**Kick-off memo: mobile unrolling and stacking machine**

Firms that convert foam, felt and other sheet goods still unroll and restack standing work by hand, two people to a piece. They need a machine that takes hold of the work at its two opposite sides, carries it, and feeds those sides up or down as it goes. We expect to build 2 a year.

**The work**
- 300 to 1,000 mm wide, with up to 20 kg carried at each side.
- It stands on the machine, upright or leaning back 15 degrees.
- It may be gripped only at its sides, from 550 to 1,250 mm above the floor. The surface is soft, so the pressure must be settable and must not mark it.
- Vertical speed under load: 20 mm/s.

**Safety**
- Nothing may drop or let go when the power fails.
- An emergency stop within a hand's reach of each point that grips the work, to ISO 13850. The machine must not restart by itself.
- With the load at full height it must stand a 150 N push at its highest point.

**Size and place**
- Dry hall, level concrete. Two people roll it between bays.
- In use, at most 3,500 mm long, 1,100 mm deep and 2,000 mm high. Mass at most 150 kg.
- For lorry transport under a loading deck, its height must come down to 800 mm without taking it apart. Two people may do this with hand tools, and it may then be deeper.
- Supply: 230 V single phase, 270 W rated.

**Who makes it**
We are a small builder of special machines with our own workshop and assembly. Outside firms supply sheet work, machining, castings, mouldings, coatings, electronics and standard automation parts.

---

## What 20 kg on a soft side asks for

A jaw can hold a side but cannot feed it. A driven roller does both, by friction. The weight at each side is 20 × 9.81 = 196 N. At a friction of 0.8 it needs 245 N of pressure, so I set 300 N. Below a friction of 196 / 300 = 0.65 the work slips. That is too thin a margin for a carried load: twice the need is usual, so springs, reach drive, head plates, bushes and sliders must be worked out for 2 × 245 = 490 N, and the masts' feet for the most that drive can push. The 0.8 is a guess, so friction must be measured on the work and the marks tried.

On a 100 mm roller the weight asks 196 × 0.05 = 9.8 N m.

## Two stations on one low base

| Choice | Alternative | Why it loses |
|---|---|---|
| Two masts, one roller each | One mast, arm across the work | 40 kg at half of 1,000 mm is 196 N m; each of two masts sees 196 N × 482 mm = 95 N m with the reach out |
| Trapezoidal screw for the lift | Belt on a 20 mm pulley | 355 N × 10 mm = 3.6 N m, above the motor's 1.9 N m, and only a brake would hold the load |
| | Ball screw | Runs back under load, so a brake must hold alone |
| Sprung reach | Rigid screw | 1 mm of unevenness gives an unknown force; the springs change by 43 N |
| Index holes for tilt | Clamped slot | Holds only as well as someone tightened it |

The base is a ladder of 40 × 80 slotted profile, 3,100 × 870 mm, on eight braked castors. Each station is a frame on 8 mm clamp plates. With its 16 M8 screws slack it slides along the rails, up to 345 mm inward. The roller faces stand 1,080 mm apart when drawn back, and the reach adds 97 mm a side, so the gap closes to 1,080 − 690 − 194 = 196 mm. A short post 460 mm inboard of each mast carries the work on a plywood pad.

## Leaning the columns and folding them

Masts and posts turn on M8 bolts in welded steel forks. Two M8 lock screws, 100 mm from the pivot, pass index holes every 15 degrees from upright to 75.

With the load up at 15 degrees, mast, carriage, head and load make about 140 N m at the pivot. A 150 N push at the top adds 150 × 1.56 = 234 N m. Each lock screw then carries 374 / 0.1 / 2 = 1.9 kN in shear.

Sideways, the roller's 300 N at 1,268 mm tries to pull one cheek off the mast. Two 5 mm pins per cheek stop it from sliding along the slots: 300 × 1.19 / 0.08 = 4.5 kN, or 2.2 kN a pin. A sideways push of 150 N at the top can add 150 × 1.48 / 0.08 = 2.8 kN, so pins and slot lips must be worked out for both together.

## Lifting on a screw

Carriage, head and load are about 36.2 kg, or 355 N. With friction in the guides I estimate 620 N, to be tested. A NEMA 23 stepper keeps 1.3 N m at 400 rpm. Through a 3 mm lead at 33% that is 2π × 1.3 × 0.33 / 0.003 = 900 N at 20 mm/s.

The Tr14 × 3 screw has a lead angle of 4.4 degrees, so it holds while friction stays above 0.08. A greased plastic nut can fall below that, so each lift and reach motor has a spring-closed brake of 1 N m at its rear; the load turns the lift screw with at most 355 × 0.003 / 2π = 0.17 N m. It hangs from two bearings at the top, so the load keeps it in tension. The foot bearing floats 4 mm each way.

Eight acetal sliders run in the mast's own slots and bear only at their outer ends, 180 mm apart. Reed switches act 5 mm before the rubber buffers.

## Pressing by a known amount

The reach has a Tr12 × 3 screw, two 20 mm shafts and four ball bushes. Its nut pushes the head through four springs: 87 N as fitted, 300 N after 4.9 mm, 390 N at the stop. A Hall sensor reads their travel. The small driver gives the motor 1.6 A of its 4 A, so the drive is rated at 0.4 × 900 = 360 N.

The load on the tread puts 196 × 275 / 57 / 2 = 470 N on a bush. With the head's weight and the pressure I estimate 730 N, against a rating of 882 N.

The head plate is 8 mm steel. The pressure acts 140 mm from its middle plane and bends it by 42 N m. Across its screw slots only 57 mm of width is left: 42,000 / 606 mm³ = 69 MPa. Aluminium would let the roller tilt three times as far.

## Turning the roller

A 42 mm planetary gearmotor gives 12 N m rated, 15 N m peak and 10 rpm. That is 52 mm/s on the tread, against the 20 mm/s needed. Its spring brake holds 0.1 × 504 = 50 N m before losses. The roller's shaft has its own two bearings, and a loose keyed sleeve passes torque only.

## Pieces for two machines a year

No piece repays a mould or die, so nearly all are cut from stock.

| Pieces | Material | Process and what it asks |
|---|---|---|
| Rails, cross members, ties, beams, masts, posts | 6063-T6 profile | Sawn; slot nuts replace most holes |
| Hinge bases, sector plates, cheeks, splices, straps, head plates | S235 | Laser; forks welded, then painted |
| Motor brackets | S235, 3 mm | Laser, one bend |
| Clamp, carriage, motor and saddle plates, head cheeks, covers | 6061-T6 | Laser; threads and countersinks added |
| Bearing blocks, end blocks, nut blocks | 6061-T6 | Milled; related seats in one set-up |
| Slot sliders | Acetal | Milled |
| Roller shafts, sleeves, tie rods | 42CrMo4 | Turned; bearing seats ground |
| Adaptors, housings, hubs, standoffs | 6061-T6 | Turned |
| Rollers | TPU | Turned from rod |
| Springs; buffers; pads | Spring steel; NBR; plywood | Coiled; cut from sheet |
| Mounting plate; controller board | Galvanised steel; FR4 | Laser; etched |

Bought: motors, drivers, screws with nuts, shafts, bushes, bearings, couplings, castors, brackets, boxes, switches, supply and safety relay.

## Power, stops and loose cables

Running current is 9.8 A at 24 V, or 235 W, from a 350 W supply. The controller opens a screw's brake only once its driver holds, then halves the brake's voltage, which brings its 5 W down to about 1.3 W.

Five stop buttons, one on the control box, one at the rear of each carriage and one on the front of each head, lie in both channels of a safety relay that cuts every drive. Only the reset button closes it again. With the rear buttons alone, someone in front would have to reach round the head. The front ones stand √(160² + 249²) = 296 mm from the point of grip.

Each station has one cable to its head and one to its mast. Their slack lies coiled on the station.

## Building and servicing it

1. Slide the slot nuts in, then join the base and fit the castors and the control box.
2. Clamp on the station frames, then the forks and columns.
3. Fit the foot block with the lift screw, slide both carriage halves down the mast, then fit the top block.
4. Fit the lift motors, the heads and the cables, and home all axes.

The lift motor hangs under its bracket and comes off without opening the carriage. Its brake goes with it, so prop the carriage first. A roller comes out once the rear cheek is off and its cross pin is driven out.

## Check against the brief

| Target | Verdict |
|---|---|
| Work 300 to 1,000 mm wide | Met: 196 to 1,080 mm |
| Contact at 550 to 1,250 mm | Met: 501 to 1,412 mm leaning, 513 to 1,456 mm upright |
| Upright or 15 degrees | Met: masts and posts have index holes at 0 and 15 degrees |
| 20 kg a side at 20 mm/s | Lift to be tested: 900 N against an estimated 620 N; rollers too: 12 N m against 9.8 N m plus rolling losses, to be measured on the work; grip missed: the work slips below a friction of 0.65, too thin a margin |
| Settable pressure, no marks | To be tested: 87 to 360 N can be set; marks to be tried up to the 490 N that the grip needs |
| Holds without power | Brakes to be tested: the screws' brakes hold 1 N m against at most 390 × 0.003 / 2π = 0.19 N m, the rollers' 50 N m against 9.8 N m; grip missed: its own margin stays too thin |
| Stops, no self-restart | To be tested: buttons at front and rear, about 220 to 310 mm from the point of grip; ISO 13850 to be assessed |
| 150 N push | To be tested: about 162 × 9.81 × (0.393 − 0.18) / 1.7 = 199 N before it tips; the masts' feet are still to be worked out for a sideways push |
| 3,500 × 1,100 × 2,000 mm | Met: 3,100 × 954 (castors turned out) × 1,753 mm |
| 150 kg | Estimated 122 kg, to be weighed |
| 800 mm for transport | Height met: 635 mm at 75 degrees; safe folding missed until the gas springs are in |
| 230 V, 270 W | In doubt, to be tested: 270 − 235 = 35 W is left for supply losses and the stronger reach drives. The supply needs 235 / 270 = 87% efficiency even now, and those drives' draw must be worked out |
| Rolled by two people | To be tested: eight castors with 50 mm wheels |
| Two a year | Met: no tooling |

The trade-offs, none of which can stay as it is:
- **Folding:** there is no stay or gas spring. Two people lower each mast, unloaded, with the lift down and the head drawn back. The station beside the control box must first stand clear of it. A mast that slips can strike someone, so each needs a gas spring to carry it down, its force and its place at the crowded foot still to be worked out.
- **Position:** the lift and reach count steps without encoders, so a stall means homing again. Nothing notices a lift's stall in mid-travel, and one side of the work can lag, so the lift motors need encoders.
- **Pressure:** if the controller misses its limit, the reach motor can push about 0.4 × 1,000 = 400 N when slow, which takes the springs to their stop and may mark the work. The stronger drive needs a force limit that doesn't rely on the controller.
- **Cables:** the loose coils need tidying after each station move. Nothing holds them clear of moving parts yet, so each needs a clip on its station.

The model that follows still lacks the stronger grip, the gas springs, the lift encoders, the separate force limit and the coils' clips, and all hold up its release.

design.py (build123d, millimetres) builds the pieces and their assembly, and ends with product, the parts list, where each made piece names the folder of its shop programs. Its other words: bodies: what moves as one, the first standing still; joins: how the copies of a body hold; joints: a tree, each at 0 in the pose drawn; flexible: thin and springy; stops: copies that meet at the end of a range; couples: gears, screws, belts and cables; springs: their two ends; cables: drawn only; order: each copy with the way it comes from, and how far; show: about six seconds of the product at work; yearly: how many are made in a year; spec: the ratings, loads, sizes and flows of such a product; drives: what moves each axis; tools: tool points with their payload. Part 1 of 3:

FILE: design.py
"""Unrolling and stacking machine: a ladder base on castors with two mirrored stations.
Each station has a tilting post and a tilting mast with a lift, a reach slide and a driven roller."""

import math
from collections import defaultdict
from dataclasses import dataclass, replace

from build123d import *


def grid(xs, ys):
    return [(x, y) for x in xs for y in ys]


def pair(a, middle=0):
    return (middle - a, middle + a)


def polar(radius, angle):
    return (radius * math.cos(math.radians(angle)), radius * math.sin(math.radians(angle)))


def bolt_circle(d):
    return [polar(d / 2, angle) for angle in range(45, 360, 90)]


# Metric screws
PITCH = {3: 0.5, 4: 0.7, 5: 0.8, 6: 1, 8: 1.25, 10: 1.5}
CLEAR = {3: 3.4, 4: 4.5, 5: 5.5, 6: 6.6, 8: 9}
KEY = {3: 2, 4: 2.5, 5: 3, 6: 4, 8: 5}
BUTTON_HEAD = {3: 5.7, 4: 7.6, 5: 9.5, 6: 10.5, 8: 14}
CAP_HEAD = {3: 5.5, 4: 7, 5: 8.5, 6: 10}
SINK_D = 13.6  # takes the head of ISO 10642 M6
WASHER_T, LARGE_WASHER_T = 1.6, 2
LEAD_IN = 0.5
PRESS = 0.01  # m5 in a bearing's bore

# T-slot profile, series 40, slot 8. It is bought anodised; its coat is listed after the saw
CELL, FACE, PROFILE_R, CORE_D = 40, 80, 4, 6.8
SLOTS = pair(CELL / 2)
LIP = 4.5
SLOT_FLANK = [(4, 0), (4, LIP), (10.2, LIP), (10.2, 7.8), (5.8, 12.2)]  # half width, depth
VOID_FLANK = [(8.3, 3), (8.3, 8.8), (14, 15)]  # half width, depth
CORNER_VOID, CORNER_VOID_IN, WEB = 5.2, 5, 2.4

# Base
RAIL_L, CROSS_L = 1550, 710
RAIL_Y = (CROSS_L + FACE) / 2
CROSS_PITCH = (RAIL_L - FACE / 2) / 2
CASTOR_H, CASTOR_D, CASTOR_TRAIL, CASTOR_STEM = 70, 50, 22, 10
CASTOR_X = (480, 1480)
BASE_TOP = CASTOR_H + CELL
STEEL_T, PLATE_L, PLATE_R = 5, 160, 2
BRACKET_W, BRACKET_WALL, BRACKET_HOLE = 38, 5, 22
SPLICE_HOLES = grid((*pair(CELL / 2), *pair(1.5 * CELL)), SLOTS)
CLAMP_HOLES = grid(pair(CELL / 2, CELL), SLOTS)
CLAMP_SINKS = grid(pair(CELL / 2, -CELL), SLOTS)
LATCH_X, LATCH_T, LATCH_HOOK, LATCH_HOLES, CATCH_HOLE = -12, 1.5, 25, (-12, -36), 34  # draws the front rails together; sizes count from its pivot

# Station
MAST_X, POST_SPAN = 925, 460
TIE_L, ARM_L = POST_SPAN + 2 * FACE, (CROSS_L - FACE) / 2
CLAMP_T = 8  # the joint straps pass 3 above the cross members
STATION_LOW = BASE_TOP + CLAMP_T
STATION_TOP = STATION_LOW + CELL
STATION_IN = MAST_X - POST_SPAN - (FACE + PLATE_L) / 2
STATION_OUT = 321.7  # the far station's outer bracket meets the control box
STRAP_L, STRAP_SINKS = 240, grid((*pair(60), *pair(100)), SLOTS)  # takes the pull under the butt joints

# Sector hinge
PIVOT_H, PIVOT_HOLE, HINGE_T = 35, 8.3, 8
SECTOR_R, SECTOR_FRONT = 112, 45
FORK_GAP = FACE + 2 * (STEEL_T + WASHER_T)
HINGE_TIE_HOLES = grid(SLOTS, SLOTS[:1]) + grid(pair(32), SLOTS[1:])  # the rear pair stands close to the sector plates
HINGE_BEAM_HOLES = grid(SLOTS, [92])
CHEEK_NOSE_R, CHEEK_SHOULDER, LOCK_Z, LOCK_L, LOCK_HOLE = 16, 48, 98, 25, 8.5
SLOT_NUT_ENDS, CHEEK_NUT_L, CHEEK_NUT_HOLES = (-8, 14), 36, pair(10)
CHEEK_NUT_Z = LOCK_Z + SLOT_NUT_ENDS[0] - CHEEK_NUT_L / 2  # the lock screw's nut stands on this bar, in line with its hole
CHEEK_SINKS = grid([CHEEK_NUT_Z + z for z in CHEEK_NUT_HOLES], SLOTS)
CHEEK_PIN_D, CHEEK_PIN_L, CHEEK_PINS = 5, 20, (66, 86)  # the roller's pressure can't slide a mast's cheeks along the slots
LOCK_R, LOCK_LEAD = math.hypot(LOCK_Z, CELL / 2), math.degrees(math.atan2(CELL / 2, LOCK_Z))
LEAN = 15  # one index hole back from upright; both lock screws stand in holes and hold the column in shear
INDEX_TILTS = range(0, 90, LEAN)  # it works upright or at LEAN; the other holes fold it for transport, by two people, unloaded and with the lift down
FOLD_TILT = math.degrees(math.acos((HINGE_T - PIVOT_H) / math.hypot(CHEEK_SHOULDER, FACE / 2)) - math.atan2(FACE / 2, CHEEK_SHOULDER))
PIN_D, PIN_L, PIN_Z = 10, 6, 22  # stops the cheek's flank at upright while the lock screws are out
FLANK = math.atan2(FACE / 2 - CHEEK_NOSE_R, CHEEK_SHOULDER + CHEEK_NOSE_R)
PIN_Y = -CHEEK_NOSE_R - (PIN_Z + CHEEK_NOSE_R) * math.tan(FLANK) - PIN_D / 2 / math.cos(FLANK)

# Mast and post. From here on z runs up the mast from its pivot, and x outboard from its centre.
MAST_FOOT, MAST_L = 50, 1510
POST_FOOT, POST_L, PAD_T = MAST_FOOT, 130, 4

# NEMA 23 face and jaw coupling
NEMA_S, NEMA_L, NEMA_PILOT, NEMA_FLANGE, NEMA_REAR, NEMA_SHAFT_L = 56.4, 76, 38.1, 5, 14, 21
NEMA_HOLES = grid(pair(47.14 / 2), pair(47.14 / 2))
BRAKE_D, BRAKE_L = 54, 40  # at the motor's rear, closed by springs; the flange's screws pass beside it
NEMA_BORE, NEMA_LEADS = NEMA_PILOT + 0.3, 68
STUB_D, STUB_FLAT = 8, 3.5
STEPPER_AMPS, REACH_AMPS = 4, 1.6  # the small reach driver has no higher setting, so a stall can't overload the mast's foot
COUPLING_D, COUPLING_L, COUPLING_HUB = 25, 30, 10

# Lift
LEAD = 3  # trapezoidal, greased, self-locking
LIFT_D, LIFT_OFF = 14, 38
LIFT_X = -FACE / 2 - LIFT_OFF
LIFT_RANGE, OVERRUN = (-205, 748), 5
SHELF_Z = (322, 1500)
ANGLE_T, ANGLE_R, ANGLE_W, ANGLE_SHELF, ANGLE_LEG = 3, 3, 66, 70, 74
ANGLE_SCREW_Z, ANGLE_BLOCK_Z = 25, 60
BLOCK_W, BLOCK_T, BLOCK_NOSE = 60, 22, 18
BLOCK_BASE = LIFT_OFF - ANGLE_T
BLOCK_Z = (SHELF_Z[0] + ANGLE_BLOCK_Z - BLOCK_T / 2, SHELF_Z[1] - ANGLE_BLOCK_Z - BLOCK_T / 2)
BLOCK_CBORE, BLOCK_CBORE_DEEP = 11, 7
B6000, B608, B6901 = (10, 26, 8), (8, 22, 7), (12, 24, 6)  # bore, outside, width
LIP_6000, LIP_608 = 21, 18  # shoulders that touch the outer rings only
COVER_S, COVER_T, COVER_TAP = 35, 2, 7
COVER_HOLES = grid(pair(13.5), pair(11))
LOCK_THREAD_L, FLOAT = 14, 4  # the foot bearing's room each way
LIFT_END_Z = SHELF_Z[0] + NEMA_SHAFT_L + 4
LIFT_NUT_D, LIFT_NUT_H, LIFT_FLANGE_D, LIFT_FLANGE_T = 30, 43, 56, 14
LIFT_NUT_HOLES = bolt_circle(43)
BUFFER_D, BUFFER_BORE, BUFFER_T = 28, 21, 4

# Carriage. Its heights count from the reach screw, which stands at HEAD_Z.
HEAD_Z = 520
ALU_T = 6
SLIDER_W, SLIDER_PAD, SLIDER_HEAD, SLIDER_PLAY = 14, 10, 4, 0.25
SLIDER_NECK = [(-26, 3.5), (18, 3.9), (38, 3.9)]  # place, half width: only the outer ends bear, 180 apart
SLIDER_GROOVE = LIP + 2 * SLIDER_PLAY
SLIDER_TAP, OIL_WELL_D, OIL_WELL_DEEP = 12, 9, 13  # the well opens on both faces of the neck
SLIDER_H = SLIDER_PAD - SLIDER_PLAY + SLIDER_GROOVE + SLIDER_HEAD
SLIDERS = grid(SLOTS, (-50, 74))
SLIDER_HOLES = [(x, z + step) for x, z in SLIDERS for step in SLOTS]
OIL_HOLE = 5
CARRIAGE_IN = FACE / 2 + SLIDER_PAD
CARRIAGE_OUT = CARRIAGE_IN + ALU_T
CARRIAGE_HEEL, CARRIAGE_STEP, CARRIAGE_TIP = 42, -110, -285
CARRIAGE_LOW, CARRIAGE_ARM, CARRIAGE_HIGH = -88, 84, 112
BRIDGE_L, BRIDGE_T, BRIDGE_Z, BRIDGE_BORE, BRIDGE_TAP = 58, 30, 84, 18, 13
BRIDGE_SCREWS = pair(22)
BRIDGE_HOLES = [(LIFT_X + x, BRIDGE_Z + BRIDGE_T / 2) for x in BRIDGE_SCREWS]

# Reach slide
REACH_D, REACH_Y, REACH_RANGE, REACH_PLAY = 12, -88, (-OVERRUN, 97), 0.5
END_T, END_H, END_FRONT, END_TAP, REED_TAP = 20, 160, 42, 13, 6
END_BACK = REACH_Y + CARRIAGE_OUT
END_X = (-48, CARRIAGE_TIP + END_T)  # inner faces
END_SCREWS = pair(55)
END_HOLES = grid((END_X[0] + END_T / 2, END_X[1] - END_T / 2), END_SCREWS)
GUIDE_D, GUIDE_Y, GUIDE_Z, GUIDE_SEAT = 20, -106, pair(61), 4
GUIDE_L = END_X[0] - END_X[1] + 2 * GUIDE_SEAT
GUIDE_SEATS = grid([REACH_Y - GUIDE_Y], GUIDE_Z)
BUSH_H, BUSH_W, BUSH_L, BUSH_X = 21, 54, 50, (-82, -139)
BUSH_SCREWS = pair(20)
BUSH_HOLES = [(x + u, z + v) for x, z in grid(BUSH_X, GUIDE_Z) for u, v in grid(BUSH_SCREWS, BUSH_SCREWS)]
SADDLE_T, SADDLE_L, SADDLE_H, SADDLE_X = 5, 111, 180, sum(BUSH_X) / 2
DOG_T, DOG_W, DOG_TAP, DOG_SCREWS = 24, 48, 12, pair(11)
DOG_FRONT = REACH_Y - GUIDE_Y + BUSH_H
REACH_NUT_D, REACH_NUT_L, REACH_FLANGE_D, REACH_FLANGE_T, REACH_NUT_CIRCLE = 22, 28, 44, 6, 34
REACH_NUT_HOLES = bolt_circle(REACH_NUT_CIRCLE)
SHOULDER_D, SHOULDER_L, SHOULDER_THREAD_L = 6, 30, 9.5  # ISO 7379, M5
# The nut pushes the head through four springs: 87 N as fitted, the roller's 300 N after 4.9 mm, and 390 N at the stop
SPRING_WIRE, SPRING_D, SPRING_COILS, SPRING_FREE, GIVE = 1.4, 9.4, 7, 26, 7
SPRING_L = SHOULDER_L - REACH_FLANGE_T
DOG_BORE, DOG_SEAT_D, DOG_SEAT = REACH_D + 2, REACH_NUT_D + 0.4, REACH_NUT_L - SPRING_L + GIVE
SENSOR_AT, SENSOR_L, SENSOR_OUT, SENSOR_TAP = REACH_NUT_CIRCLE / 2, 42, 12, 12  # reads the springs' travel at a magnet on the nut
STANDOFF_D, STANDOFF_L, STANDOFF_TAP, MOTOR_PLATE_S, MOTOR_PLATE_T = 10, 35, 12, 62, 5
REACH_MOTOR_X = END_X[0] + END_T + STANDOFF_L + MOTOR_PLATE_T
REACH_END_X = REACH_MOTOR_X - NEMA_SHAFT_L - 4

# Head
HEAD_HEEL, HEAD_TIP, HEAD_H, HEAD_R, HEAD_T = -54, -374, 190, 4, 8
HEAD_IN = GUIDE_Y - BUSH_H - SADDLE_T
HEAD_OUT = HEAD_IN - HEAD_T
HEAD_SLOT, HEAD_HOLE_X, HEAD_HOLE_D = (23, 83), -271, 6
HEAD_BACK, HEAD_CHEEK_HEEL = 80, -285
ROD_D, ROD_THREAD, ROD_THREAD_L, ROD_HOLE, ROD_RELIEF_D, ROD_RELIEF_L = 16, 10, 17, 10.4, 7.7, 3
RODS = grid([-362], pair(84))
ROLLER_X, ROLLER_Y, ROLLER_D, ROLLER_L, ROLLER_CHAMFER = -335, -48, 100, 105, 7
RECESS_D, RECESS_DEEP, ROLLER_BORE = 72, 14, 20
HUB_D, HUB_L, HUB_FLANGE_D, HUB_FLANGE_T, HUB_COLLAR_D, HUB_H, HUB_PIN_Z, BOND = 30, 20, 38, 3, 24, 22, 17, 0.1
HUB_Y = (ROLLER_Y + RECESS_DEEP, ROLLER_Y + ROLLER_L - RECESS_DEEP)
GEAR_D, GEAR_L, GEAR_CAN_L, GEAR_BRAKE_L, GEAR_ENCODER_L = 42, 58, 54, 14, 14
GEAR_BOSS_D, GEAR_BOSS_H, GEAR_SHAFT_D, GEAR_SHAFT_L, GEAR_TAP = 25, 2.5, 12, 27, 8
GEAR_HOLES = bolt_circle(36)
KEY_W, KEY_L, KEY_Z, KEY_TOP, KEYWAY_TOP = 4, 20, 15, 7.5, 7.8  # DIN 6885 A 4 x 4 x 20
ADAPTOR_D, ADAPTOR_L, SPIGOT_D, SPIGOT_HOLE, BOSS_SEAT = 44, 16, 28, 28.2, 3
GEAR_Y = HEAD_OUT - ADAPTOR_L
# The keyed sleeve drives a cross pin in its slot and has 0.5 of play round the shaft, so the gearbox takes torque only
SLEEVE_D, SLEEVE_L, SLEEVE_SCREW_Z, SLEEVE_SLOT_W, SLEEVE_SLOT_DEEP = 22, 34, 12, 4.2, 8
CROSS_PIN_D, DRIVE_PIN_L, DRIVE_PIN_Z = 4, 20, -10.5
SHAFT_D, SHAFT_STUB_D, SHAFT_STUB_L, SHAFT_TAP = 14, 11, 9.5, 12
SLEEVE_Y = GEAR_Y + BOSS_SEAT
SHAFT_SHOULDER = SLEEVE_Y + SLEEVE_L + 1 + B6901[2]
ADAPTOR_H = SHAFT_SHOULDER + 1 - GEAR_Y
SHAFT_BODY_L = HEAD_BACK - B6000[2] - SHAFT_SHOULDER
SHAFT_ENDS = (-B6901[2] - SHAFT_STUB_L, SHAFT_BODY_L + B6000[2] - 0.5)
SHAFT_PINS = (DRIVE_PIN_Z, HUB_Y[0] - HUB_PIN_Z - SHAFT_SHOULDER)
HOUSING_D, HOUSING_T = 50, 12
HOUSING_HOLES = bolt_circle(38)
TIE_MOUNTS = grid([-297], pair(58))
SENSOR_TIE_X, SENSOR_TIE_Z = -305, 82  # inside the head plate: keeps the pressure sensor's lead off its edge and above the end block

# Switches, drivers and boxes
REED_L, REED_W, REED_H, REED_EAR, REED_OFF, REED_SCREWS = 40, 13, 9, 2, 3, pair(21)
HOME_REED_X, HOME_MAGNET_X = -32, -71
LIMIT_X, LIMIT_MAGNET_Z = 5, 12
LIMIT_Z = [HEAD_Z + LIMIT_MAGNET_Z + end for end in (LIFT_RANGE[0] + OVERRUN, LIFT_RANGE[1] - OVERRUN)]
LIMIT_HOLES = [z + step - MAST_FOOT for z in LIMIT_Z for step in REED_SCREWS]
GROMMET_HOLE = 12  # hole in the panel
GROMMET_T = 3  # panel thickness
GROMMET_BORE = 8  # bore, for the cable
GROMMET_OD = 16  # flange diameter
GROMMET_F = 2  # flange thickness, each side
GROMMET_H = 7  # height over all
GROMMET_SKIN = 0  # skin that closes the bore at the outer face, 0 if open
GROMMET_Z = (190, 1410)  # the upper switch's lead runs inside the mast, and enters it beyond the carriage's travel
DRIVER_L, DRIVER_H, DRIVER_EAR, DRIVER_BACK, DRIVER_SCREWS = 118, 75.5, 3, 8, pair(56)
DRIVER_PLUG = DRIVER_H + 12
DRIVER_Z = {"near": 272, "far": 246}
SPLICE_Z, SPLICE_L, MAST_TIE_Z = {"near": 355, "far": 135}, 36, 195
SPLICE_Y = -26
RAIL_TIES = (-650, -300, 100)
WALL, LID_H, POST_S, GLAND_D, GLAND_H = 3, 20, 22, 16, 23
JUNCTION, JUNCTION_X, JUNCTION_Z = (200, 150, 100), -193, 17
JUNCTION_GLANDS, BOX_TIES = (0, -39, 39), grid(pair(59, JUNCTION_X), [103])
JUNCTION_HOLES = grid(pair(40, JUNCTION_X), pair(70))
REACH_DRIVER, REACH_DRIVER_X, REACH_DRIVER_SCREWS = (55, 86, 21), -230, pair(39.5)
STRIP_L, STRIP_X, STRIP_SCREWS = 142, -138, pair(56)
STRIP_HOLES = grid([STRIP_X], [JUNCTION_Z + z for z in STRIP_SCREWS])
HEAD_STOP_Z, BUTTON_HOLE, STOP_DEEP = 60, 22.3, 47  # an emergency stop in each junction box's lid, a hand's length from the roller
STOP_BOX, STOP_BOX_X, STOP_BOX_GLAND, STOP_BOX_SCREWS = (80, 80, 65), -225, 22, pair(27)  # a second one on each head plate, which faces the front
CONTROL, CONTROL_AT = (190, 380, 160), (-1415, 240)
FRAME_EARTH, RAIL_SCREW = grid(pair(81), [RAIL_Y - CELL / 2 - CONTROL_AT[1]])
CROSS_SCREWS = grid([-2 * CROSS_PITCH + CELL / 2 - CONTROL_AT[0]], (-155, 80))
EARTH_WASHER_T, LUG_T = 0.7, 0.8
CONTROL_GLAND_Z, FRONT_GLANDS, SIDE_GLANDS = 58, (43, -55), (100, 140)
INLET_Z, STOP_Y, STOP_Z, RESET_Y, RESET_Z, USB_Y, USB_Z = 95, 120, 100, 40, 72, -130, 85
INLET_SCREWS, INLET_TABS = pair(20), ((4, 14), (-4, 14), (0, -11.5))  # live, neutral, earth
RESET_BEZEL = 29.5  # bezel diameter
RESET_BEZEL_H = 11  # bezel height
RESET_THREAD = 22  # barrel thread, major diameter
RESET_BUTTON = 22.5  # button diameter
RESET_RAISE = 0  # button's top above the bezel
RESET_TRAVEL = 4  # button travel
RESET_PANEL = 2  # panel thickness for which the nut is drawn
RESET_BLOCKS = [-10]  # x of each contact block's middle
RESET_BLOCK_L = 40  # contact block length, along y
RESET_DEPTH = 52  # depth behind the panel's front
CHASSIS, CHASSIS_T, CHASSIS_Z = (140, 350), 2, 13
CHASSIS_HOLES = grid(pair(35), pair(168))
SUPPLY, SUPPLY_Y = (215, 115, 30), 53
SUPPLY_HOLES = grid(pair(75), pair(25))
EARTH_AT = (-58, 165)
RELAY, RELAY_AT, RELAY_EAR, RELAY_STEP, RELAY_SCREWS = (22.5, 99, 114), (73, 15), 3, 95, pair(56)
RELAY_HOLES = [(RELAY_AT[0], RELAY_AT[1] + y) for y in RELAY_SCREWS]
BOARD, BOARD_T, BOARD_Y, BOARD_LIFT, BOARD_HOLE = (170, 100), 1.6, -111, 10, 3.2
BOARD_HOLES = grid((-56, 0, 56), pair(45))
MODULE_AT = (-74, 25)  # its USB socket looks down the lane beside the supply, which leaves the plug its length
BOARD_PLUGS = {"supply": (75, 0), "relay": (-25, 0)} | {
    f"{side} {plug}": (x, sign * y) for side, sign in (("far", -1), ("near", 1)) for plug, x, y in (("lift", -36, 35), ("head", 8, 35), ("stop", 46, 35), ("contact", 69, 32))}

UP, DOWN, OUT, IN, BACK, FRONT = (Vector(v) for v in ((0, 0, 1), (0, 0, -1), (1, 0, 0), (-1, 0, 0), (0, 1, 0), (0, -1, 0)))
STANDING = (Align.CENTER, Align.CENTER, Align.MIN)


# ---------------------------------------------------------------- features

def circles(points, d):
    with Locations(*points):
        Circle(d / 2, mode=Mode.SUBTRACT)


def panel(x0, x1, y0, y1, mode=Mode.ADD):
    with Locations(((x0 + x1) / 2, (y0 + y1) / 2)):
        Rectangle(abs(x1 - x0), abs(y1 - y0), mode=mode)


def brick(x0, x1, y0, y1, z0, z1, mode=Mode.ADD):
    with Locations(((x0 + x1) / 2, (y0 + y1) / 2, (z0 + z1) / 2)):
        Box(abs(x1 - x0), abs(y1 - y0), abs(z1 - z0), mode=mode)


def disc(d, z0, z1, mode=Mode.ADD, at=((0, 0),)):
    with Locations(*[(x, y, min(z0, z1)) for x, y in at]):
        Cylinder(d / 2, abs(z1 - z0), align=STANDING, mode=mode)


def bore(d, z0, z1, at=((0, 0),)):
    disc(d, z0, z1, Mode.SUBTRACT, at)


def seat(d, top, deep, at=((0, 0),)):
    """A bore from above with its lead-in."""
    bore(d, top - deep, top, at)
    with Locations(*[(x, y, top - LEAD_IN) for x, y in at]):
        Cone(d / 2, d / 2 + LEAD_IN, LEAD_IN, align=STANDING, mode=Mode.SUBTRACT)


def hexagon(flats, z0, z1, mode=Mode.ADD):
    with BuildSketch(Plane.XY.offset(z0)) as outline:
        RegularPolygon(flats / 2, 6, major_radius=False)
    extrude(outline.sketch, amount=z1 - z0, mode=mode)


def core(size):
    return {8: 6.8}.get(size, size - PITCH[size])


def core_depth(size, deep):
    return deep + 3 * PITCH[size]


def tapped(points, normal, size, deep):
    """Blind threads in a face that looks along normal."""
    with Locations(*[Plane(point, z_dir=normal) for point in points]):
        Hole(size / 2, deep)
        Hole(core(size) / 2, core_depth(size, deep))


def cross_holes(d, heights):
    """Holes right through a round piece, along x."""
    with Locations(*[Plane((0, 0, z), z_dir=OUT) for z in heights]):
        Hole(d / 2)


def rim(part, d, z):
    return part.edges().filter_by(GeomType.CIRCLE).filter_by(lambda e: abs(e.radius - d / 2) < 0.001 and (e.arc_center - Vector(0, 0, z)).length < 0.001)


def flanked(flank, face):
    """A slot or void under the face at y = face."""
    return [(w, face - d) for w, d in reversed(flank)] + [(-w, face - d) for w, d in flank]


# ---------------------------------------------------------------- profiles

def profile(high, length):
    rows = SLOTS if high == FACE else (0,)
    with BuildPart() as bar:
        with BuildSketch():
            RectangleRounded(FACE, high, PROFILE_R)
            for turn in range(0, 360, 90):
                face, places = (FACE / 2, rows) if turn % 180 else (high / 2, SLOTS)
                for along in places:
                    Polygon(*[(x + along, y) for x, y in flanked(SLOT_FLANK, face)], align=None, rotation=turn, mode=Mode.SUBTRACT)
            with BuildSketch(mode=Mode.SUBTRACT) as voids:
                wide, inner = VOID_FLANK[-1][0], (CELL - WEB) / 2
                if high == FACE:
                    with PolarLocations(0, 4):
                        Polygon(*flanked([*VOID_FLANK, (wide, inner)], FACE / 2), align=None)
                    Polygon(*flanked([(wide, -inner), (inner, -wide), (inner, wide), (wide, inner)], 0), align=None)
                else:
                    Polygon(*flanked(VOID_FLANK + [(w, CELL - d) for w, d in reversed(VOID_FLANK)], CELL / 2), align=None)
                with GridLocations(FACE - 2 * CORNER_VOID_IN, high - 2 * CORNER_VOID_IN, 2, 2):
                    Rectangle(CORNER_VOID, CORNER_VOID)
                fillet(voids.vertices(), 1.5)
            circles(grid(SLOTS, rows), CORE_D)
        extrude(amount=length)
    return bar.part


def make_rail():
    return profile(CELL, RAIL_L)


def make_cross_member():
    return profile(CELL, CROSS_L)


def make_station_tie():
    return profile(CELL, TIE_L)


def make_station_beam():
    return profile(CELL, ARM_L)


def make_post():
    return profile(FACE, POST_L)


def make_mast():
    with BuildPart() as mast:
        add(profile(FACE, MAST_L))
        with Locations(*[Plane((FACE / 2, y, z), z_dir=OUT) for y in pair(LIMIT_X) for z in LIMIT_HOLES]):
            Hole(3 / 2, LIP)  # M3 for the limit switches of either station
        with Locations(*[Plane((FACE / 2, 0, z - MAST_FOOT), z_dir=OUT) for z in GROMMET_Z]):
            Hole(GROMMET_HOLE / 2, LIP)
        with Locations(*[Plane(side * (FACE / 2) + UP * (z - MAST_FOOT), z_dir=side) for side in (FRONT, BACK) for z in CHEEK_PINS]):
            Hole(CHEEK_PIN_D / 2, LIP)
    return mast.part


# ---------------------------------------------------------------- plates

def make_splice_plate():
    with BuildPart() as plate:
        with BuildSketch():
            RectangleRounded(PLATE_L, FACE, PLATE_R)
            circles(SPLICE_HOLES, CLEAR[8])
        extrude(amount=STEEL_T)
    return plate.part


def make_clamp_plate():
    with BuildPart() as plate:
        with BuildSketch():
            RectangleRounded(PLATE_L, FACE, PLATE_R)
            circles(CLAMP_HOLES, CLEAR[8])
        extrude(amount=CLAMP_T)
        with Locations(*[(x, y, CLAMP_T) for x, y in CLAMP_SINKS]):
            CounterSinkHole(CLEAR[6] / 2, SINK_D / 2, counter_sink_angle=90)
    return plate.part


def make_joint_strap():
    with BuildPart() as strap:
        with BuildSketch():
            RectangleRounded(STRAP_L, FACE, PLATE_R)
        extrude(amount=STEEL_T)
        with Locations(*[(x, y, STEEL_T) for x, y in STRAP_SINKS]):
            CounterSinkHole(CLEAR[6] / 2, SINK_D / 2, counter_sink_angle=90)
    return strap.part


def make_hinge_base():
    with BuildPart() as plate:
        with BuildSketch():
            panel(-SECTOR_FRONT, SECTOR_R, *pair(FORK_GAP / 2))
            circles([(y, x) for x, y in HINGE_TIE_HOLES + HINGE_BEAM_HOLES], CLEAR[8])
        extrude(amount=HINGE_T)
    return plate.part


def make_sector_plate():
    with BuildPart() as plate:
        with BuildSketch(Plane.XZ) as outline:
            with BuildLine():
                Polyline((0, SECTOR_R), (-SECTOR_FRONT, SECTOR_R), (-SECTOR_FRONT, -PIVOT_H), (SECTOR_R, -PIVOT_H), (SECTOR_R, 0))
                CenterArc((0, 0), SECTOR_R, 0, 90)
            make_face()
            fillet(outline.vertices().sort_by_distance((-SECTOR_FRONT, SECTOR_R, 0))[0], PLATE_R)
            circles([(0, 0)], PIVOT_HOLE)
            circles([polar(LOCK_R, 90 - LOCK_LEAD - tilt) for tilt in INDEX_TILTS], LOCK_HOLE)
        extrude(amount=STEEL_T / 2, both=True)
    return plate.part


def make_pivot_cheek():
    with BuildPart() as cheek:
        with BuildSketch() as outline:
            Polygon((-CHEEK_NOSE_R, -CHEEK_NOSE_R), (CHEEK_SHOULDER, -FACE / 2), (SECTOR_R + 1, -FACE / 2), (SECTOR_R + 1, FACE / 2), (CHEEK_SHOULDER, FACE / 2), (-CHEEK_NOSE_R, CHEEK_NOSE_R), align=None)
            fillet(outline.vertices().group_by(Axis.X)[0], CHEEK_NOSE_R)
            Circle(SECTOR_R, mode=Mode.INTERSECT)
            circles([(0, 0)], PIVOT_HOLE)
            circles(grid([LOCK_Z], SLOTS), LOCK_HOLE)
            circles(grid(CHEEK_PINS, [0]), CHEEK_PIN_D)
        extrude(amount=STEEL_T)
        with Locations(*[(z, y, STEEL_T) for z, y in CHEEK_SINKS]):
            CounterSinkHole(CLEAR[6] / 2, SINK_D / 2, counter_sink_angle=90)
    return cheek.part


def make_post_pad():
    with BuildPart() as pad:
        with BuildSketch():
            RectangleRounded(FACE, FACE, PROFILE_R)
        extrude(amount=PAD_T)
    return pad.part


def make_motor_bracket():
    with BuildPart() as bracket:
        with BuildSketch(Plane.XZ) as section:
            Polygon((0, 0), (ANGLE_SHELF, 0), (ANGLE_SHELF, ANGLE_T), (ANGLE_T, ANGLE_T), (ANGLE_T, ANGLE_LEG), (0, ANGLE_LEG), align=None)
            fillet(section.vertices().sort_by_distance((ANGLE_T, ANGLE_T, 0))[0], ANGLE_R)
            fillet(section.vertices().sort_by_distance((0, 0, 0))[0], ANGLE_R + ANGLE_T)
        extrude(amount=ANGLE_W / 2, both=True)
        bore(NEMA_BORE, 0, ANGLE_T, [(LIFT_OFF, 0)])  # NEMA 23 face
        bore(CLEAR[4], 0, ANGLE_T, [(LIFT_OFF + x, y) for x, y in NEMA_HOLES])
        with Locations(*[Plane((0, y, z), z_dir=OUT) for y, z in grid(SLOTS, (ANGLE_SCREW_Z, ANGLE_BLOCK_Z))]):
            Hole(CLEAR[6] / 2, ANGLE_T)
    return bracket.part


def make_bearing_cover():
    with BuildPart() as cover:
        with BuildSketch():
            RectangleRounded(COVER_S, COVER_S, PLATE_R)
            circles([(0, 0)], LIP_6000)
            circles(COVER_HOLES, CLEAR[3])
        extrude(amount=COVER_T)
    return cover.part


def make_buffer_ring():
    with BuildPart() as ring:
        disc(BUFFER_D, 0, BUFFER_T)
        bore(BUFFER_BORE, 0, BUFFER_T)
    return ring.part


def make_carriage_front_plate():
    with BuildPart() as plate:
        with BuildSketch(Plane.XZ) as outline:
            panel(CARRIAGE_STEP, CARRIAGE_HEEL, CARRIAGE_LOW, CARRIAGE_HIGH)
            panel(CARRIAGE_TIP, CARRIAGE_STEP, CARRIAGE_LOW, CARRIAGE_ARM)
            fillet(outline.vertices(), ALU_T / 2)
            circles(SLIDER_HOLES + BRIDGE_HOLES, CLEAR[5])
            circles(SLIDERS, OIL_HOLE)
            circles(END_HOLES, CLEAR[6])
            circles(JUNCTION_HOLES, 5)
            circles(grid([REACH_DRIVER_X], REACH_DRIVER_SCREWS), 4)
            circles(STRIP_HOLES, 3)
        extrude(amount=ALU_T / 2, both=True)
    return plate.part


def make_carriage_rear_plate():
    with BuildPart() as plate:
        with BuildSketch(Plane.XZ) as outline:
            panel(CARRIAGE_STEP, CARRIAGE_HEEL, CARRIAGE_LOW, CARRIAGE_HIGH)
            fillet(outline.vertices(), ALU_T / 2)
            circles(SLIDER_HOLES + BRIDGE_HOLES, CLEAR[5])
            circles(SLIDERS, OIL_HOLE)
            circles([(LIMIT_X, LIMIT_MAGNET_Z + z) for z in REED_SCREWS], 3)
        extrude(amount=ALU_T / 2, both=True)
    return plate.part


def make_saddle():
    with BuildPart() as saddle:
        with BuildSketch():
            RectangleRounded(SADDLE_L, SADDLE_H, PLATE_R)
            circles([(x - SADDLE_X, z) for x, z in BUSH_HOLES], CLEAR[6])
        extrude(amount=SADDLE_T)
        with Locations(*[(0, y, SADDLE_T) for y in DOG_SCREWS]):
            CounterSinkHole(CLEAR[6] / 2, SINK_D / 2, counter_sink_angle=90)
    return saddle.part


def make_motor_plate():
    with BuildPart() as plate:
        with BuildSketch():
            RectangleRounded(MOTOR_PLATE_S, MOTOR_PLATE_S, HEAD_R)
            circles([(0, 0)], NEMA_BORE)  # NEMA 23 face
            circles(NEMA_HOLES, CLEAR[4])
        extrude(amount=MOTOR_PLATE_T)
    return plate.part


def make_head_plate():
    with BuildPart() as plate:
        with BuildSketch(Plane.XZ) as outline:
            panel(HEAD_TIP, HEAD_HEEL, *pair(HEAD_H / 2))
            fillet(outline.vertices(), HEAD_R)
            with Locations(*grid(sorted({x for x, z in BUSH_HOLES}), pair(sum(HEAD_SLOT) / 2))):
                SlotCenterToCenter(HEAD_SLOT[1] - HEAD_SLOT[0], CLEAR[6], rotation=90, mode=Mode.SUBTRACT)
            circles(RODS, ROD_HOLE)
            circles([(ROLLER_X, 0)], SPIGOT_HOLE)
            circles([(ROLLER_X + x, z) for x, z in GEAR_HOLES], CLEAR[4])
            circles([(HEAD_HOLE_X, 0)], HEAD_HOLE_D)
            circles([(STOP_BOX_X + x, 0) for x in STOP_BOX_SCREWS], 5)
            circles(grid([HOME_MAGNET_X], REED_SCREWS), 3)
        extrude(amount=HEAD_T / 2, both=True)
    return plate.part


def make_head_cheek():
    with BuildPart() as plate:
        with BuildSketch(Plane.XZ) as outline:
            panel(HEAD_TIP, HEAD_CHEEK_HEEL, *pair(HEAD_H / 2))
            fillet(outline.vertices(), HEAD_R)
            circles(RODS, ROD_HOLE)
            circles([(ROLLER_X, 0)], LIP_6000)
            circles([(ROLLER_X + x, z) for x, z in HOUSING_HOLES], CLEAR[4])
        extrude(amount=ALU_T / 2, both=True)
    return plate.part


def make_mounting_plate():
    with BuildPart() as plate:
        with BuildSketch() as outline:
            Rectangle(*CHASSIS)
            with Locations(RELAY_AT):
                Rectangle(RELAY[0] + 4, RELAY[1] + 34)
            fillet(outline.vertices(), PLATE_R)
            circles([*CHASSIS_HOLES, *RELAY_HOLES, EARTH_AT, *[(y, SUPPLY_Y + x) for x, y in SUPPLY_HOLES]], CLEAR[4])
            circles([(x, BOARD_Y + y) for x, y in BOARD_HOLES], CLEAR[3])
        extrude(amount=CHASSIS_T)
    return plate.part


def make_controller_board():
    with BuildPart() as board:
        with BuildSketch():
            Rectangle(*BOARD)
            circles(BOARD_HOLES, BOARD_HOLE)
        extrude(amount=BOARD_T)
    return board.part


# ---------------------------------------------------------------- milled pieces

def make_bearing_block():
    with BuildPart() as block:
        brick(-BLOCK_NOSE, BLOCK_BASE, *pair(BLOCK_W / 2), 0, BLOCK_T)
        fillet(block.edges().filter_by(Axis.Z), 1)
        seat(B6000[1], BLOCK_T, 2 * B6000[2])  # H7: two bearings 6000 are located in it, or one floats
        bore(LIP_6000, 0, BLOCK_T)
        tapped([(x, y, BLOCK_T) for x, y in COVER_HOLES], UP, 3, COVER_TAP)
        with Locations(*[Plane((-BLOCK_NOSE, y, BLOCK_T / 2), z_dir=IN) for y in SLOTS]):
            CounterBoreHole(CLEAR[6] / 2, BLOCK_CBORE / 2, BLOCK_CBORE_DEEP)
    return block.part


def make_lift_nut_bridge():
    with BuildPart() as bridge:
        brick(*pair(BRIDGE_L / 2), *pair(CARRIAGE_IN), 0, BRIDGE_T)
        fillet(bridge.edges().filter_by(Axis.Z), 1)
        seat(BRIDGE_BORE, BRIDGE_T, BRIDGE_T)
        tapped([(x, y, BRIDGE_T) for x, y in LIFT_NUT_HOLES], UP, 5, BRIDGE_TAP)
        for way in (FRONT, BACK):
            tapped([(x, way.Y * CARRIAGE_IN, BRIDGE_T / 2) for x in BRIDGE_SCREWS], way, 5, BRIDGE_TAP)
    return bridge.part


def make_slot_slider():
    start, end = SLIDER_NECK[0][0], SLIDER_NECK[-1][0]
    with BuildPart() as slider:
        brick(start, end, *pair(SLIDER_W / 2), 0, SLIDER_H)
        fillet(slider.edges().filter_by(Axis.Z), 1)
        with BuildSketch(Plane.XY.offset(SLIDER_H - SLIDER_HEAD)):  # the grooves take the lips of slot 8
            Polygon(*SLIDER_NECK, (end, SLIDER_W), (start, SLIDER_W), align=None)
            mirror(about=Plane.XZ)
        extrude(amount=SLIDER_GROOVE, dir=DOWN, mode=Mode.SUBTRACT)
        tapped([(x, 0, 0) for x in SLOTS], DOWN, 5, SLIDER_TAP)
        bore(OIL_WELL_D, 0, OIL_WELL_DEEP)
    return slider.part


def make_end_block():
    with BuildPart() as block:
        brick(END_BACK, END_FRONT, *pair(END_H / 2), 0, END_T)
        fillet(block.edges().filter_by(Axis.Z), 1)
        seat(B608[1], END_T, B608[2])  # H7 for a bearing 608
        bore(LIP_608, 0, END_T)
        seat(GUIDE_D, END_T, GUIDE_SEAT, GUIDE_SEATS)
        bore(CLEAR[8], 0, END_T, GUIDE_SEATS)
        bore(CLEAR[4], 0, END_T, NEMA_HOLES)
        tapped([(END_BACK, y, END_T / 2) for y in END_SCREWS], IN, 6, END_TAP)
        tapped([(END_FRONT, y, END_X[0] + END_T - HOME_REED_X) for y in REED_SCREWS], OUT, 3, REED_TAP)
    return block.part


def make_reach_nut_block():
    with BuildPart() as block:
        brick(-DOG_W / 2, DOG_FRONT, *pair(DOG_W / 2), 0, DOG_T)
        fillet(block.edges().filter_by(Axis.Z), 1)
        seat(DOG_SEAT_D, DOG_T, DOG_SEAT)  # its floor stops the nut before the springs are solid
        bore(DOG_BORE, 0, DOG_T)
        tapped([(x, y, DOG_T) for x, y in REACH_NUT_HOLES], UP, 5, DOG_TAP)
        bore(CLEAR[6], SENSOR_TAP, DOG_T, [(SENSOR_AT, 0)])
        bore(6, 0, SENSOR_TAP, [(SENSOR_AT, 0)])
        tapped([(DOG_FRONT, y, DOG_T / 2) for y in DOG_SCREWS], OUT, 6, END_TAP)
    return block.part


# ---------------------------------------------------------------- turned pieces

def make_motor_standoff():
    with BuildPart() as standoff:
        disc(STANDOFF_D, 0, STANDOFF_L)
        chamfer(standoff.edges().filter_by(GeomType.CIRCLE), LEAD_IN)
        tapped([(0, 0, 0)], DOWN, 4, STANDOFF_TAP)
        tapped([(0, 0, STANDOFF_L)], UP, 4, STANDOFF_TAP)
    return standoff.part


def make_tie_rod():
    half = (HEAD_BACK - HEAD_IN) / 2
    with BuildPart() as rod:
        disc(ROD_D, 0, half)
        disc(ROD_RELIEF_D, half, half + ROD_RELIEF_L)
        disc(ROD_THREAD, half + ROD_RELIEF_L, half + ROD_THREAD_L)
        chamfer(rim(rod, ROD_THREAD, half + ROD_THREAD_L), 1)
        mirror(about=Plane.XY)
    return rod.part


def make_roller_shaft():
    with BuildPart() as shaft:
        disc(SHAFT_D, 0, SHAFT_BODY_L)
        disc(B6000[0], SHAFT_BODY_L, SHAFT_ENDS[1])  # seat of the bearing 6000
        disc(B6901[0] + PRESS, -B6901[2], 0)  # seat of the bearing 6901
        disc(SHAFT_STUB_D, SHAFT_ENDS[0], 0)
        chamfer(rim(shaft, SHAFT_STUB_D, SHAFT_ENDS[0]) + rim(shaft, B6000[0], SHAFT_ENDS[1]), LEAD_IN)
        with Locations((0, 0, -B6901[2] - LEAD_IN)):
            Cone(SHAFT_STUB_D / 2, (B6901[0] + PRESS) / 2, LEAD_IN, align=STANDING)
        tapped([(0, 0, SHAFT_ENDS[1])], UP, 5, SHAFT_TAP)
        cross_holes(CROSS_PIN_D, SHAFT_PINS)
    return shaft.part


def make_shaft_sleeve():
    with BuildPart() as sleeve:
        disc(SLEEVE_D, 0, SLEEVE_L)
        bore(GEAR_SHAFT_D, 0, SLEEVE_L)
        chamfer(sleeve.edges().filter_by(GeomType.CIRCLE), LEAD_IN)
        brick(*pair(SLEEVE_D), *pair(SLEEVE_SLOT_W / 2), SLEEVE_L - SLEEVE_SLOT_DEEP, SLEEVE_L, Mode.SUBTRACT)
        brick(0, KEYWAY_TOP, *pair(KEY_W / 2), 0, SLEEVE_L, Mode.SUBTRACT)
        with Locations(Plane((-SLEEVE_D / 2, 0, SLEEVE_SCREW_Z), z_dir=IN)):
            Hole(4 / 2, SLEEVE_D / 2)
    return sleeve.part


def make_gearmotor_adaptor():
    with BuildPart() as adaptor:
        disc(ADAPTOR_D, 0, ADAPTOR_L)
        disc(SPIGOT_D, ADAPTOR_L, ADAPTOR_H)  # pilot in the head plate
        bore(B6901[1], 0, ADAPTOR_H)  # H7 for a bearing 6901
        bore(GEAR_BOSS_D, 0, BOSS_SEAT)  # H7 for the gearbox's boss
        chamfer(adaptor.faces().sort_by(Axis.Z)[0].edges() + adaptor.faces().sort_by(Axis.Z)[-1].edges(), LEAD_IN)
        bore(CLEAR[4], 0, ADAPTOR_L, GEAR_HOLES)
    return adaptor.part


def make_bearing_housing():
    with BuildPart() as housing:
        disc(HOUSING_D, 0, HOUSING_T)
        chamfer(housing.edges().filter_by(GeomType.CIRCLE), LEAD_IN)
        seat(B6000[1], HOUSING_T, B6000[2])  # H7 for a bearing 6000
        bore(LIP_6000, 0, HOUSING_T)
        bore(4, 0, HOUSING_T, HOUSING_HOLES)
    return housing.part


def make_roller_hub():
    with BuildPart() as hub:
        disc(HUB_D - BOND, -HUB_L, 0)
        disc(HUB_FLANGE_D, 0, HUB_FLANGE_T)
        disc(HUB_COLLAR_D, 0, HUB_H)
        bore(SHAFT_D, -HUB_L, HUB_H)
        chamfer(hub.edges().group_by(Axis.Z)[0] + hub.edges().group_by(Axis.Z)[-1], LEAD_IN)
        cross_holes(CROSS_PIN_D, [HUB_PIN_Z])
    return hub.part


def make_roller():
    half = ROLLER_L / 2
    with BuildPart() as roller:
        disc(ROLLER_D, 0, half)
        chamfer(rim(roller, ROLLER_D, half), ROLLER_CHAMFER)
        bore(RECESS_D, half - RECESS_DEEP, half)
        seat(HUB_D, half - RECESS_DEEP, HUB_L + 1)
        bore(ROLLER_BORE, 0, half)
        mirror(about=Plane.XY)
    return roller.part


# ---------------------------------------------------------------- springs

def make_pressure_spring():
    with BuildPart() as spring:
        disc(SPRING_D, 0, SPRING_L)
        bore(SPRING_D - 2 * SPRING_WIRE, 0, SPRING_L)
    return spring.part


# ---------------------------------------------------------------- bought units

def make_corner_bracket():
    with BuildPart() as bracket:
        with BuildSketch(Plane.XZ):
            Polygon((0, 0), (CELL, 0), (CELL, BRACKET_WALL), (BRACKET_WALL, CELL), (0, CELL), align=None)
        extrude(amount=BRACKET_W / 2, both=True)
        brick(BRACKET_WALL, CELL, *pair(BRACKET_W / 2 - WALL), BRACKET_WALL, CELL, Mode.SUBTRACT)
        with Locations(Plane((BRACKET_HOLE, 0, 0)), Plane((0, 0, BRACKET_HOLE), z_dir=OUT)):
            Hole(CLEAR[8] / 2, BRACKET_WALL)
    return bracket.part


def make_latch_base():
    with BuildPart() as base:
        brick(-42, 4, *pair(7), 0, LATCH_T)
        brick(*pair(4), *pair(7), 0, 11)
        brick(*pair(4), *pair(7 - LATCH_T), LATCH_T, 11, Mode.SUBTRACT)
        bore(CLEAR[4], 0, LATCH_T, grid(LATCH_HOLES, [0]))
    return base.part


def make_latch_lever():
    with BuildPart() as lever:
        with BuildSketch(Plane.XZ):
            Polygon((5, 3), (5, 12.5), (-40, 12.5), (-47, 15), (-47, 13.5), (-40, 11), (-12, 3), align=None)
        extrude(amount=8.5, both=True)
        brick(-47, 5, *pair(7), 0, 11, Mode.SUBTRACT)
        with BuildSketch(Plane.XY.offset(4)):  # the bail, shut and drawn as one with its lever
            with Locations((LATCH_HOOK / 2 - 4, 0)):
                RectangleRounded(LATCH_HOOK + 14, 23, 4)
            panel(-20, LATCH_HOOK, *pair(8.4), Mode.SUBTRACT)
        extrude(amount=3)
    return lever.part


def make_latch_catch():
    with BuildPart() as catch:
        brick(LATCH_HOOK - LATCH_T, CATCH_HOLE + 7, *pair(7), 0, LATCH_T)
        brick(LATCH_HOOK - LATCH_T, LATCH_HOOK, *pair(7), 0, 9)
        bore(CLEAR[4], 0, LATCH_T, [(CATCH_HOLE, 0)])
    return catch.part


def make_castor_head():
    with BuildPart() as head:
        disc(40, -4, 0)
        chamfer(rim(head, 40, 0), 1.5)
        disc(16, -9.4, 0)
        disc(22, -9.4, -7.4)
        disc(8, 0, CASTOR_STEM)
    return head.part


def make_castor_fork():
    axle = CASTOR_D / 2 - CASTOR_H
    with BuildPart() as fork:
        disc(44, -7.2, -4.2)
        with BuildSketch(Plane.XZ.offset(13), Plane.XZ.offset(-16)):
            Polygon((-15, -4.2), (CASTOR_TRAIL - 7, axle - 5), (CASTOR_TRAIL + 8, axle - 2), (CASTOR_TRAIL + 10, -16), (15, -4.2), align=None)
            with Locations((CASTOR_TRAIL, axle)):
                Circle(9)
        extrude(amount=3)
        with BuildSketch(Plane.XZ):  # brake pedal, released and drawn as one with the fork
            Polygon((16, -18), (35, -18), (46, -25), (62, -25), (62, -23), (47, -23), (36, -16), (16, -16), align=None)
        extrude(amount=13, both=True)
        with Locations(Plane((CASTOR_TRAIL, 0, axle), z_dir=BACK)):
            disc(8, -16, 16)
            disc(13, 16, 20)
            disc(13, -20, -16)
        bore(16.2, -8, 0)
    return fork.part


def make_castor_wheel():
    with BuildPart() as wheel:
        with Locations(Plane((CASTOR_TRAIL, 0, CASTOR_D / 2 - CASTOR_H), z_dir=BACK)):
            disc(CASTOR_D, -11, 11)
            fillet(wheel.edges().filter_by(GeomType.CIRCLE), 2.5)
            disc(16, -12.8, 12.8)
            bore(8.2, -13, 13)
    return wheel.part


def stepper_body(z0, z1):
    brick(*pair(NEMA_S / 2), *pair(NEMA_S / 2), z0, z1)
    for x, y in NEMA_HOLES:  # room for the screw heads
        with Locations(Location((x, y, 0), math.degrees(math.atan2(y, x)))):
            bore(9.6, z0, z1)
            brick(0, NEMA_S / 2, *pair(4.8), z0, z1, Mode.SUBTRACT)


def make_stepper_caps():
    with BuildPart() as caps:
        brick(*pair(NEMA_S / 2), *pair(NEMA_S / 2), -NEMA_FLANGE, 0)
        chamfer(caps.edges().filter_by(Axis.Z), 4)
        disc(NEMA_PILOT, 0, 1.6)
        bore(STUB_D + 0.2, 1 - NEMA_FLANGE, 2)
        bore(5.1, -NEMA_FLANGE, 0, NEMA_HOLES)
        stepper_body(-2 * NEMA_FLANGE, -NEMA_FLANGE)
        stepper_body(-NEMA_L, NEMA_REAR - NEMA_L)
    return caps.part


def make_stepper_stator():
    with BuildPart() as stator:
        stepper_body(NEMA_REAR - NEMA_L, -2 * NEMA_FLANGE)
    return stator.part


def make_stepper_brake():
    with BuildPart() as brake:
        disc(BRAKE_D, -NEMA_L - BRAKE_L, -NEMA_L)
        chamfer(brake.edges().filter_by(GeomType.CIRCLE), LEAD_IN)
    return brake.part


def make_stepper_shaft():
    with BuildPart() as shaft:
        disc(STUB_D, 1.2 - NEMA_FLANGE, NEMA_SHAFT_L)
        chamfer(rim(shaft, STUB_D, NEMA_SHAFT_L), LEAD_IN)
        brick(STUB_FLAT, STUB_D, *pair(STUB_D), NEMA_SHAFT_L - 15, NEMA_SHAFT_L, Mode.SUBTRACT)
    return shaft.part


def coupling_jaws(count, first, z0, z1):
    with BuildSketch(Plane.XY.offset(z0)) as jaws:
        with PolarLocations(0, count, first):
            Polygon(polar(1, -15), polar(COUPLING_D, -15), polar(COUPLING_D, 15), polar(1, 15), align=None)
        Circle(COUPLING_D / 2, mode=Mode.INTERSECT)
        Circle(6, mode=Mode.SUBTRACT)
    extrude(jaws.sketch, amount=z1 - z0)


def make_coupling_hub():
    with BuildPart() as hub:
        disc(COUPLING_D, 0, COUPLING_HUB)
        bore(STUB_D, 0, COUPLING_HUB)
        coupling_jaws(3, 0, COUPLING_HUB, COUPLING_L - COUPLING_HUB - 1)
        with Locations(Plane((COUPLING_D / 2, 0, COUPLING_HUB / 2), z_dir=OUT)):
            Hole(4 / 2, COUPLING_D / 2)
    return hub.part


def make_coupling_spider():
    with BuildPart() as spider:
        disc(12, COUPLING_HUB, COUPLING_L - COUPLING_HUB)
        coupling_jaws(6, 30, COUPLING_HUB, COUPLING_L - COUPLING_HUB)
        bore(STUB_D + 1, 0, COUPLING_L)
    return spider.part


def drive_end(screw):
    chamfer(rim(screw, STUB_D, 0), LEAD_IN)
    brick(STUB_FLAT, STUB_D, *pair(STUB_D), 0, 13, Mode.SUBTRACT)


LIFT_TOP = BLOCK_Z[1] + BLOCK_T - LIFT_END_Z


def make_lift_screw():
    start, end = BLOCK_Z[0] + BLOCK_T - FLOAT - LIFT_END_Z, LIFT_TOP - 2 * B6000[2]
    with BuildPart() as screw:
        disc(STUB_D, 0, COUPLING_L / 2)
        disc(B6000[0] + PRESS, COUPLING_L / 2, start)
        disc(LIFT_D, start, end)
        disc(B6000[0], end, LIFT_TOP + LOCK_THREAD_L)
        chamfer(rim(screw, B6000[0] + PRESS, COUPLING_L / 2) + rim(screw, B6000[0], LIFT_TOP + LOCK_THREAD_L), LEAD_IN)
        drive_end(screw)
    return screw.part

def make_lift_nut():
    with BuildPart() as nut:
        disc(LIFT_FLANGE_D, 0, LIFT_FLANGE_T)
        disc(LIFT_NUT_D, 0, LIFT_NUT_H)
        chamfer(rim(nut, LIFT_NUT_D, LIFT_NUT_H) + rim(nut, LIFT_FLANGE_D, LIFT_FLANGE_T), 1)
        bore(LIFT_D + 0.2, 0, LIFT_NUT_H)
        bore(CLEAR[5], 0, LIFT_FLANGE_T, LIFT_NUT_HOLES)
    return nut.part


def make_reach_screw():
    start, end = (REACH_END_X - x for x in END_X)
    with BuildPart() as screw:
        disc(STUB_D, 0, end + END_T - 2)
        disc(B608[0] + PRESS, start - B608[2], end + B608[2])
        disc(REACH_D, start, end - REACH_PLAY)
        chamfer(rim(screw, STUB_D, end + END_T - 2), LEAD_IN)
        drive_end(screw)
    return screw.part


def make_reach_nut():
    with BuildPart() as nut:
        disc(REACH_FLANGE_D, 0, REACH_FLANGE_T)
        disc(REACH_NUT_D, -REACH_NUT_L, 0)
        bore(REACH_D + 0.2, -REACH_NUT_L, REACH_FLANGE_T)
        bore(SHOULDER_D + 0.4, 0, REACH_FLANGE_T, REACH_NUT_HOLES)
    return nut.part


def make_pressure_sensor():
    with BuildPart() as sensor:
        disc(6, -SENSOR_L, 0)
        chamfer(sensor.edges().filter_by(GeomType.CIRCLE), LEAD_IN)
    return sensor.part


def make_sensor_magnet():
    with BuildPart() as magnet:
        disc(6, 0, 3)
    return magnet.part


def make_guide_shaft():
    with BuildPart() as shaft:
        disc(GUIDE_D, 0, GUIDE_L)
        chamfer(shaft.edges().filter_by(GeomType.CIRCLE), 1)
        bore(8, 0, 20)
        bore(8, GUIDE_L - 20, GUIDE_L)
    return shaft.part


def make_ball_bush():
    with BuildPart() as block:
        with BuildSketch(Plane.YZ):
            Polygon(*flanked([(11, -41), (14.5, -35), (BUSH_W / 2, -35), (BUSH_W / 2, 0)], 0), align=None)
            circles([(0, BUSH_H)], GUIDE_D + 0.04)
        extrude(amount=BUSH_L / 2, both=True)
        bore(5.2, 0, 35, grid(BUSH_SCREWS, BUSH_SCREWS))
        bore(6, 0, 12, grid(BUSH_SCREWS, BUSH_SCREWS))
    return block.part


def make_inner_ring(size):
    d, outside, wide = size
    with BuildPart() as ring:
        disc(d + 0.32 * (outside - d), 0, wide)
        bore(d, 0, wide)
    return ring.part


def make_outer_ring(size):
    d, outside, wide = size
    with BuildPart() as ring:
        disc(outside, 0, wide)
        bore(d + 0.32 * (outside - d) + 0.1, 0, wide)
        for z in (0, wide):  # the seals lie below the rings' faces
            bore(outside - 0.3 * (outside - d), *pair(0.3, z))
    return ring.part


def make_gearmotor_gearbox():
    with BuildPart() as box:
        disc(GEAR_D, -GEAR_L, 0)
        chamfer(box.edges().filter_by(GeomType.CIRCLE), LEAD_IN)
        disc(GEAR_BOSS_D, 0, GEAR_BOSS_H)
        bore(4, -GEAR_TAP, 0, GEAR_HOLES)
        bore(GEAR_SHAFT_D + 0.2, -7, GEAR_BOSS_H)
    return box.part


GEAR_CAN_END = -GEAR_L - GEAR_CAN_L
GEAR_END = GEAR_CAN_END - GEAR_BRAKE_L - GEAR_ENCODER_L


def make_gearmotor_motor():
    with BuildPart() as motor:
        disc(GEAR_D, GEAR_CAN_END, -GEAR_L)
        chamfer(motor.edges().filter_by(GeomType.CIRCLE), 1)
    return motor.part


def make_gearmotor_brake():
    with BuildPart() as brake:
        disc(GEAR_D - 2, GEAR_CAN_END - GEAR_BRAKE_L, GEAR_CAN_END)
    return brake.part


def make_gearmotor_cap():
    with BuildPart() as cap:
        disc(GEAR_D - 2, GEAR_END, GEAR_END + GEAR_ENCODER_L)
        fillet(rim(cap, GEAR_D - 2, GEAR_END), 2)
        brick(4, 10, *pair(9), GEAR_END - 4, GEAR_END)  # eight-way plug
    return cap.part


def make_gearmotor_shaft():
    with BuildPart() as shaft:
        disc(GEAR_SHAFT_D, -6.8, GEAR_SHAFT_L)
        chamfer(rim(shaft, GEAR_SHAFT_D, GEAR_SHAFT_L), LEAD_IN)
        with BuildSketch(Plane.YZ):  # the key that comes with it
            with Locations((0, KEY_Z)):
                SlotOverall(KEY_L, KEY_W, rotation=90)
        extrude(amount=KEY_TOP)
    return shaft.part


def make_stepper_driver():
    with BuildPart() as driver:
        brick(-DRIVER_BACK, DRIVER_EAR - DRIVER_BACK, *pair(DRIVER_L / 2), 0, DRIVER_H)
        brick(-DRIVER_BACK, 20, *pair(DRIVER_L / 2), 0, DRIVER_EAR)
        brick(-DRIVER_BACK, 20, *pair(50), 0, DRIVER_H)
        bore(CLEAR[4], 0, DRIVER_EAR, grid([0], DRIVER_SCREWS))
    return driver.part


def make_driver_terminals():
    with BuildPart() as plugs:
        brick(-4, 11, *pair(38), DRIVER_H, DRIVER_PLUG)
        with GridLocations(1, 5.08, 1, 14):
            brick(2, 5, *pair(1.5), DRIVER_PLUG - 3, DRIVER_PLUG, Mode.SUBTRACT)
    return plugs.part


def make_reach_driver():
    wide, long, high = REACH_DRIVER
    with BuildPart() as driver:
        brick(*pair(wide / 2), *pair(long / 2), 0, DRIVER_EAR)
        brick(*pair(wide / 2), *pair(long / 2 - 9), 0, high)
        brick(wide / 2, wide / 2 + 10, *pair(28), DRIVER_EAR, 14)  # terminals
        bore(CLEAR[4], 0, DRIVER_EAR, grid([0], REACH_DRIVER_SCREWS))
    return driver.part


def make_reed_case():
    with BuildPart() as case:
        brick(-REED_OFF - REED_W, -REED_OFF, *pair(REED_L / 2), 0, REED_H)
        chamfer(case.edges().group_by(Axis.Z)[-1], 1)
        brick(-REED_OFF - 1, REED_OFF + 0.5, *pair(25), 0, REED_EAR)
        bore(CLEAR[3], 0, REED_EAR, grid([0], REED_SCREWS))
    return case.part


def make_tie_mount():
    with BuildPart() as mount:
        brick(*pair(12.5), *pair(12.5), 0, 1.5)
        brick(*pair(5), *pair(5), 0, 4)
        brick(*pair(6), *pair(2.5), 1.5, 3, Mode.SUBTRACT)
    return mount.part


def make_splice_connector():
    with BuildPart() as connector:
        brick(*pair(SPLICE_L / 2), *pair(10), 0, 8)
        with GridLocations(5.8, 1, 5, 1):
            brick(*pair(0.5), *pair(10), 6, 8, Mode.SUBTRACT)
    return connector.part


def make_terminal_strip():
    with BuildPart() as strip:
        brick(*pair(4), *pair(STRIP_L / 2), 0, WALL)
        with GridLocations(1, 8, 1, 18):
            brick(*pair(8.5), *pair(3), 0, 14)
        bore(6, WALL, 14, grid([0], STRIP_SCREWS))
        bore(CLEAR[3], 0, WALL, grid([0], STRIP_SCREWS))
        bore(3.5, 11, 14, grid(pair(5.5), range(-68, 70, 8)))
    return strip.part


def lid_screws(size):
    return grid(pair(size[0] / 2 - POST_S / 2), pair(size[1] / 2 - POST_S / 2))
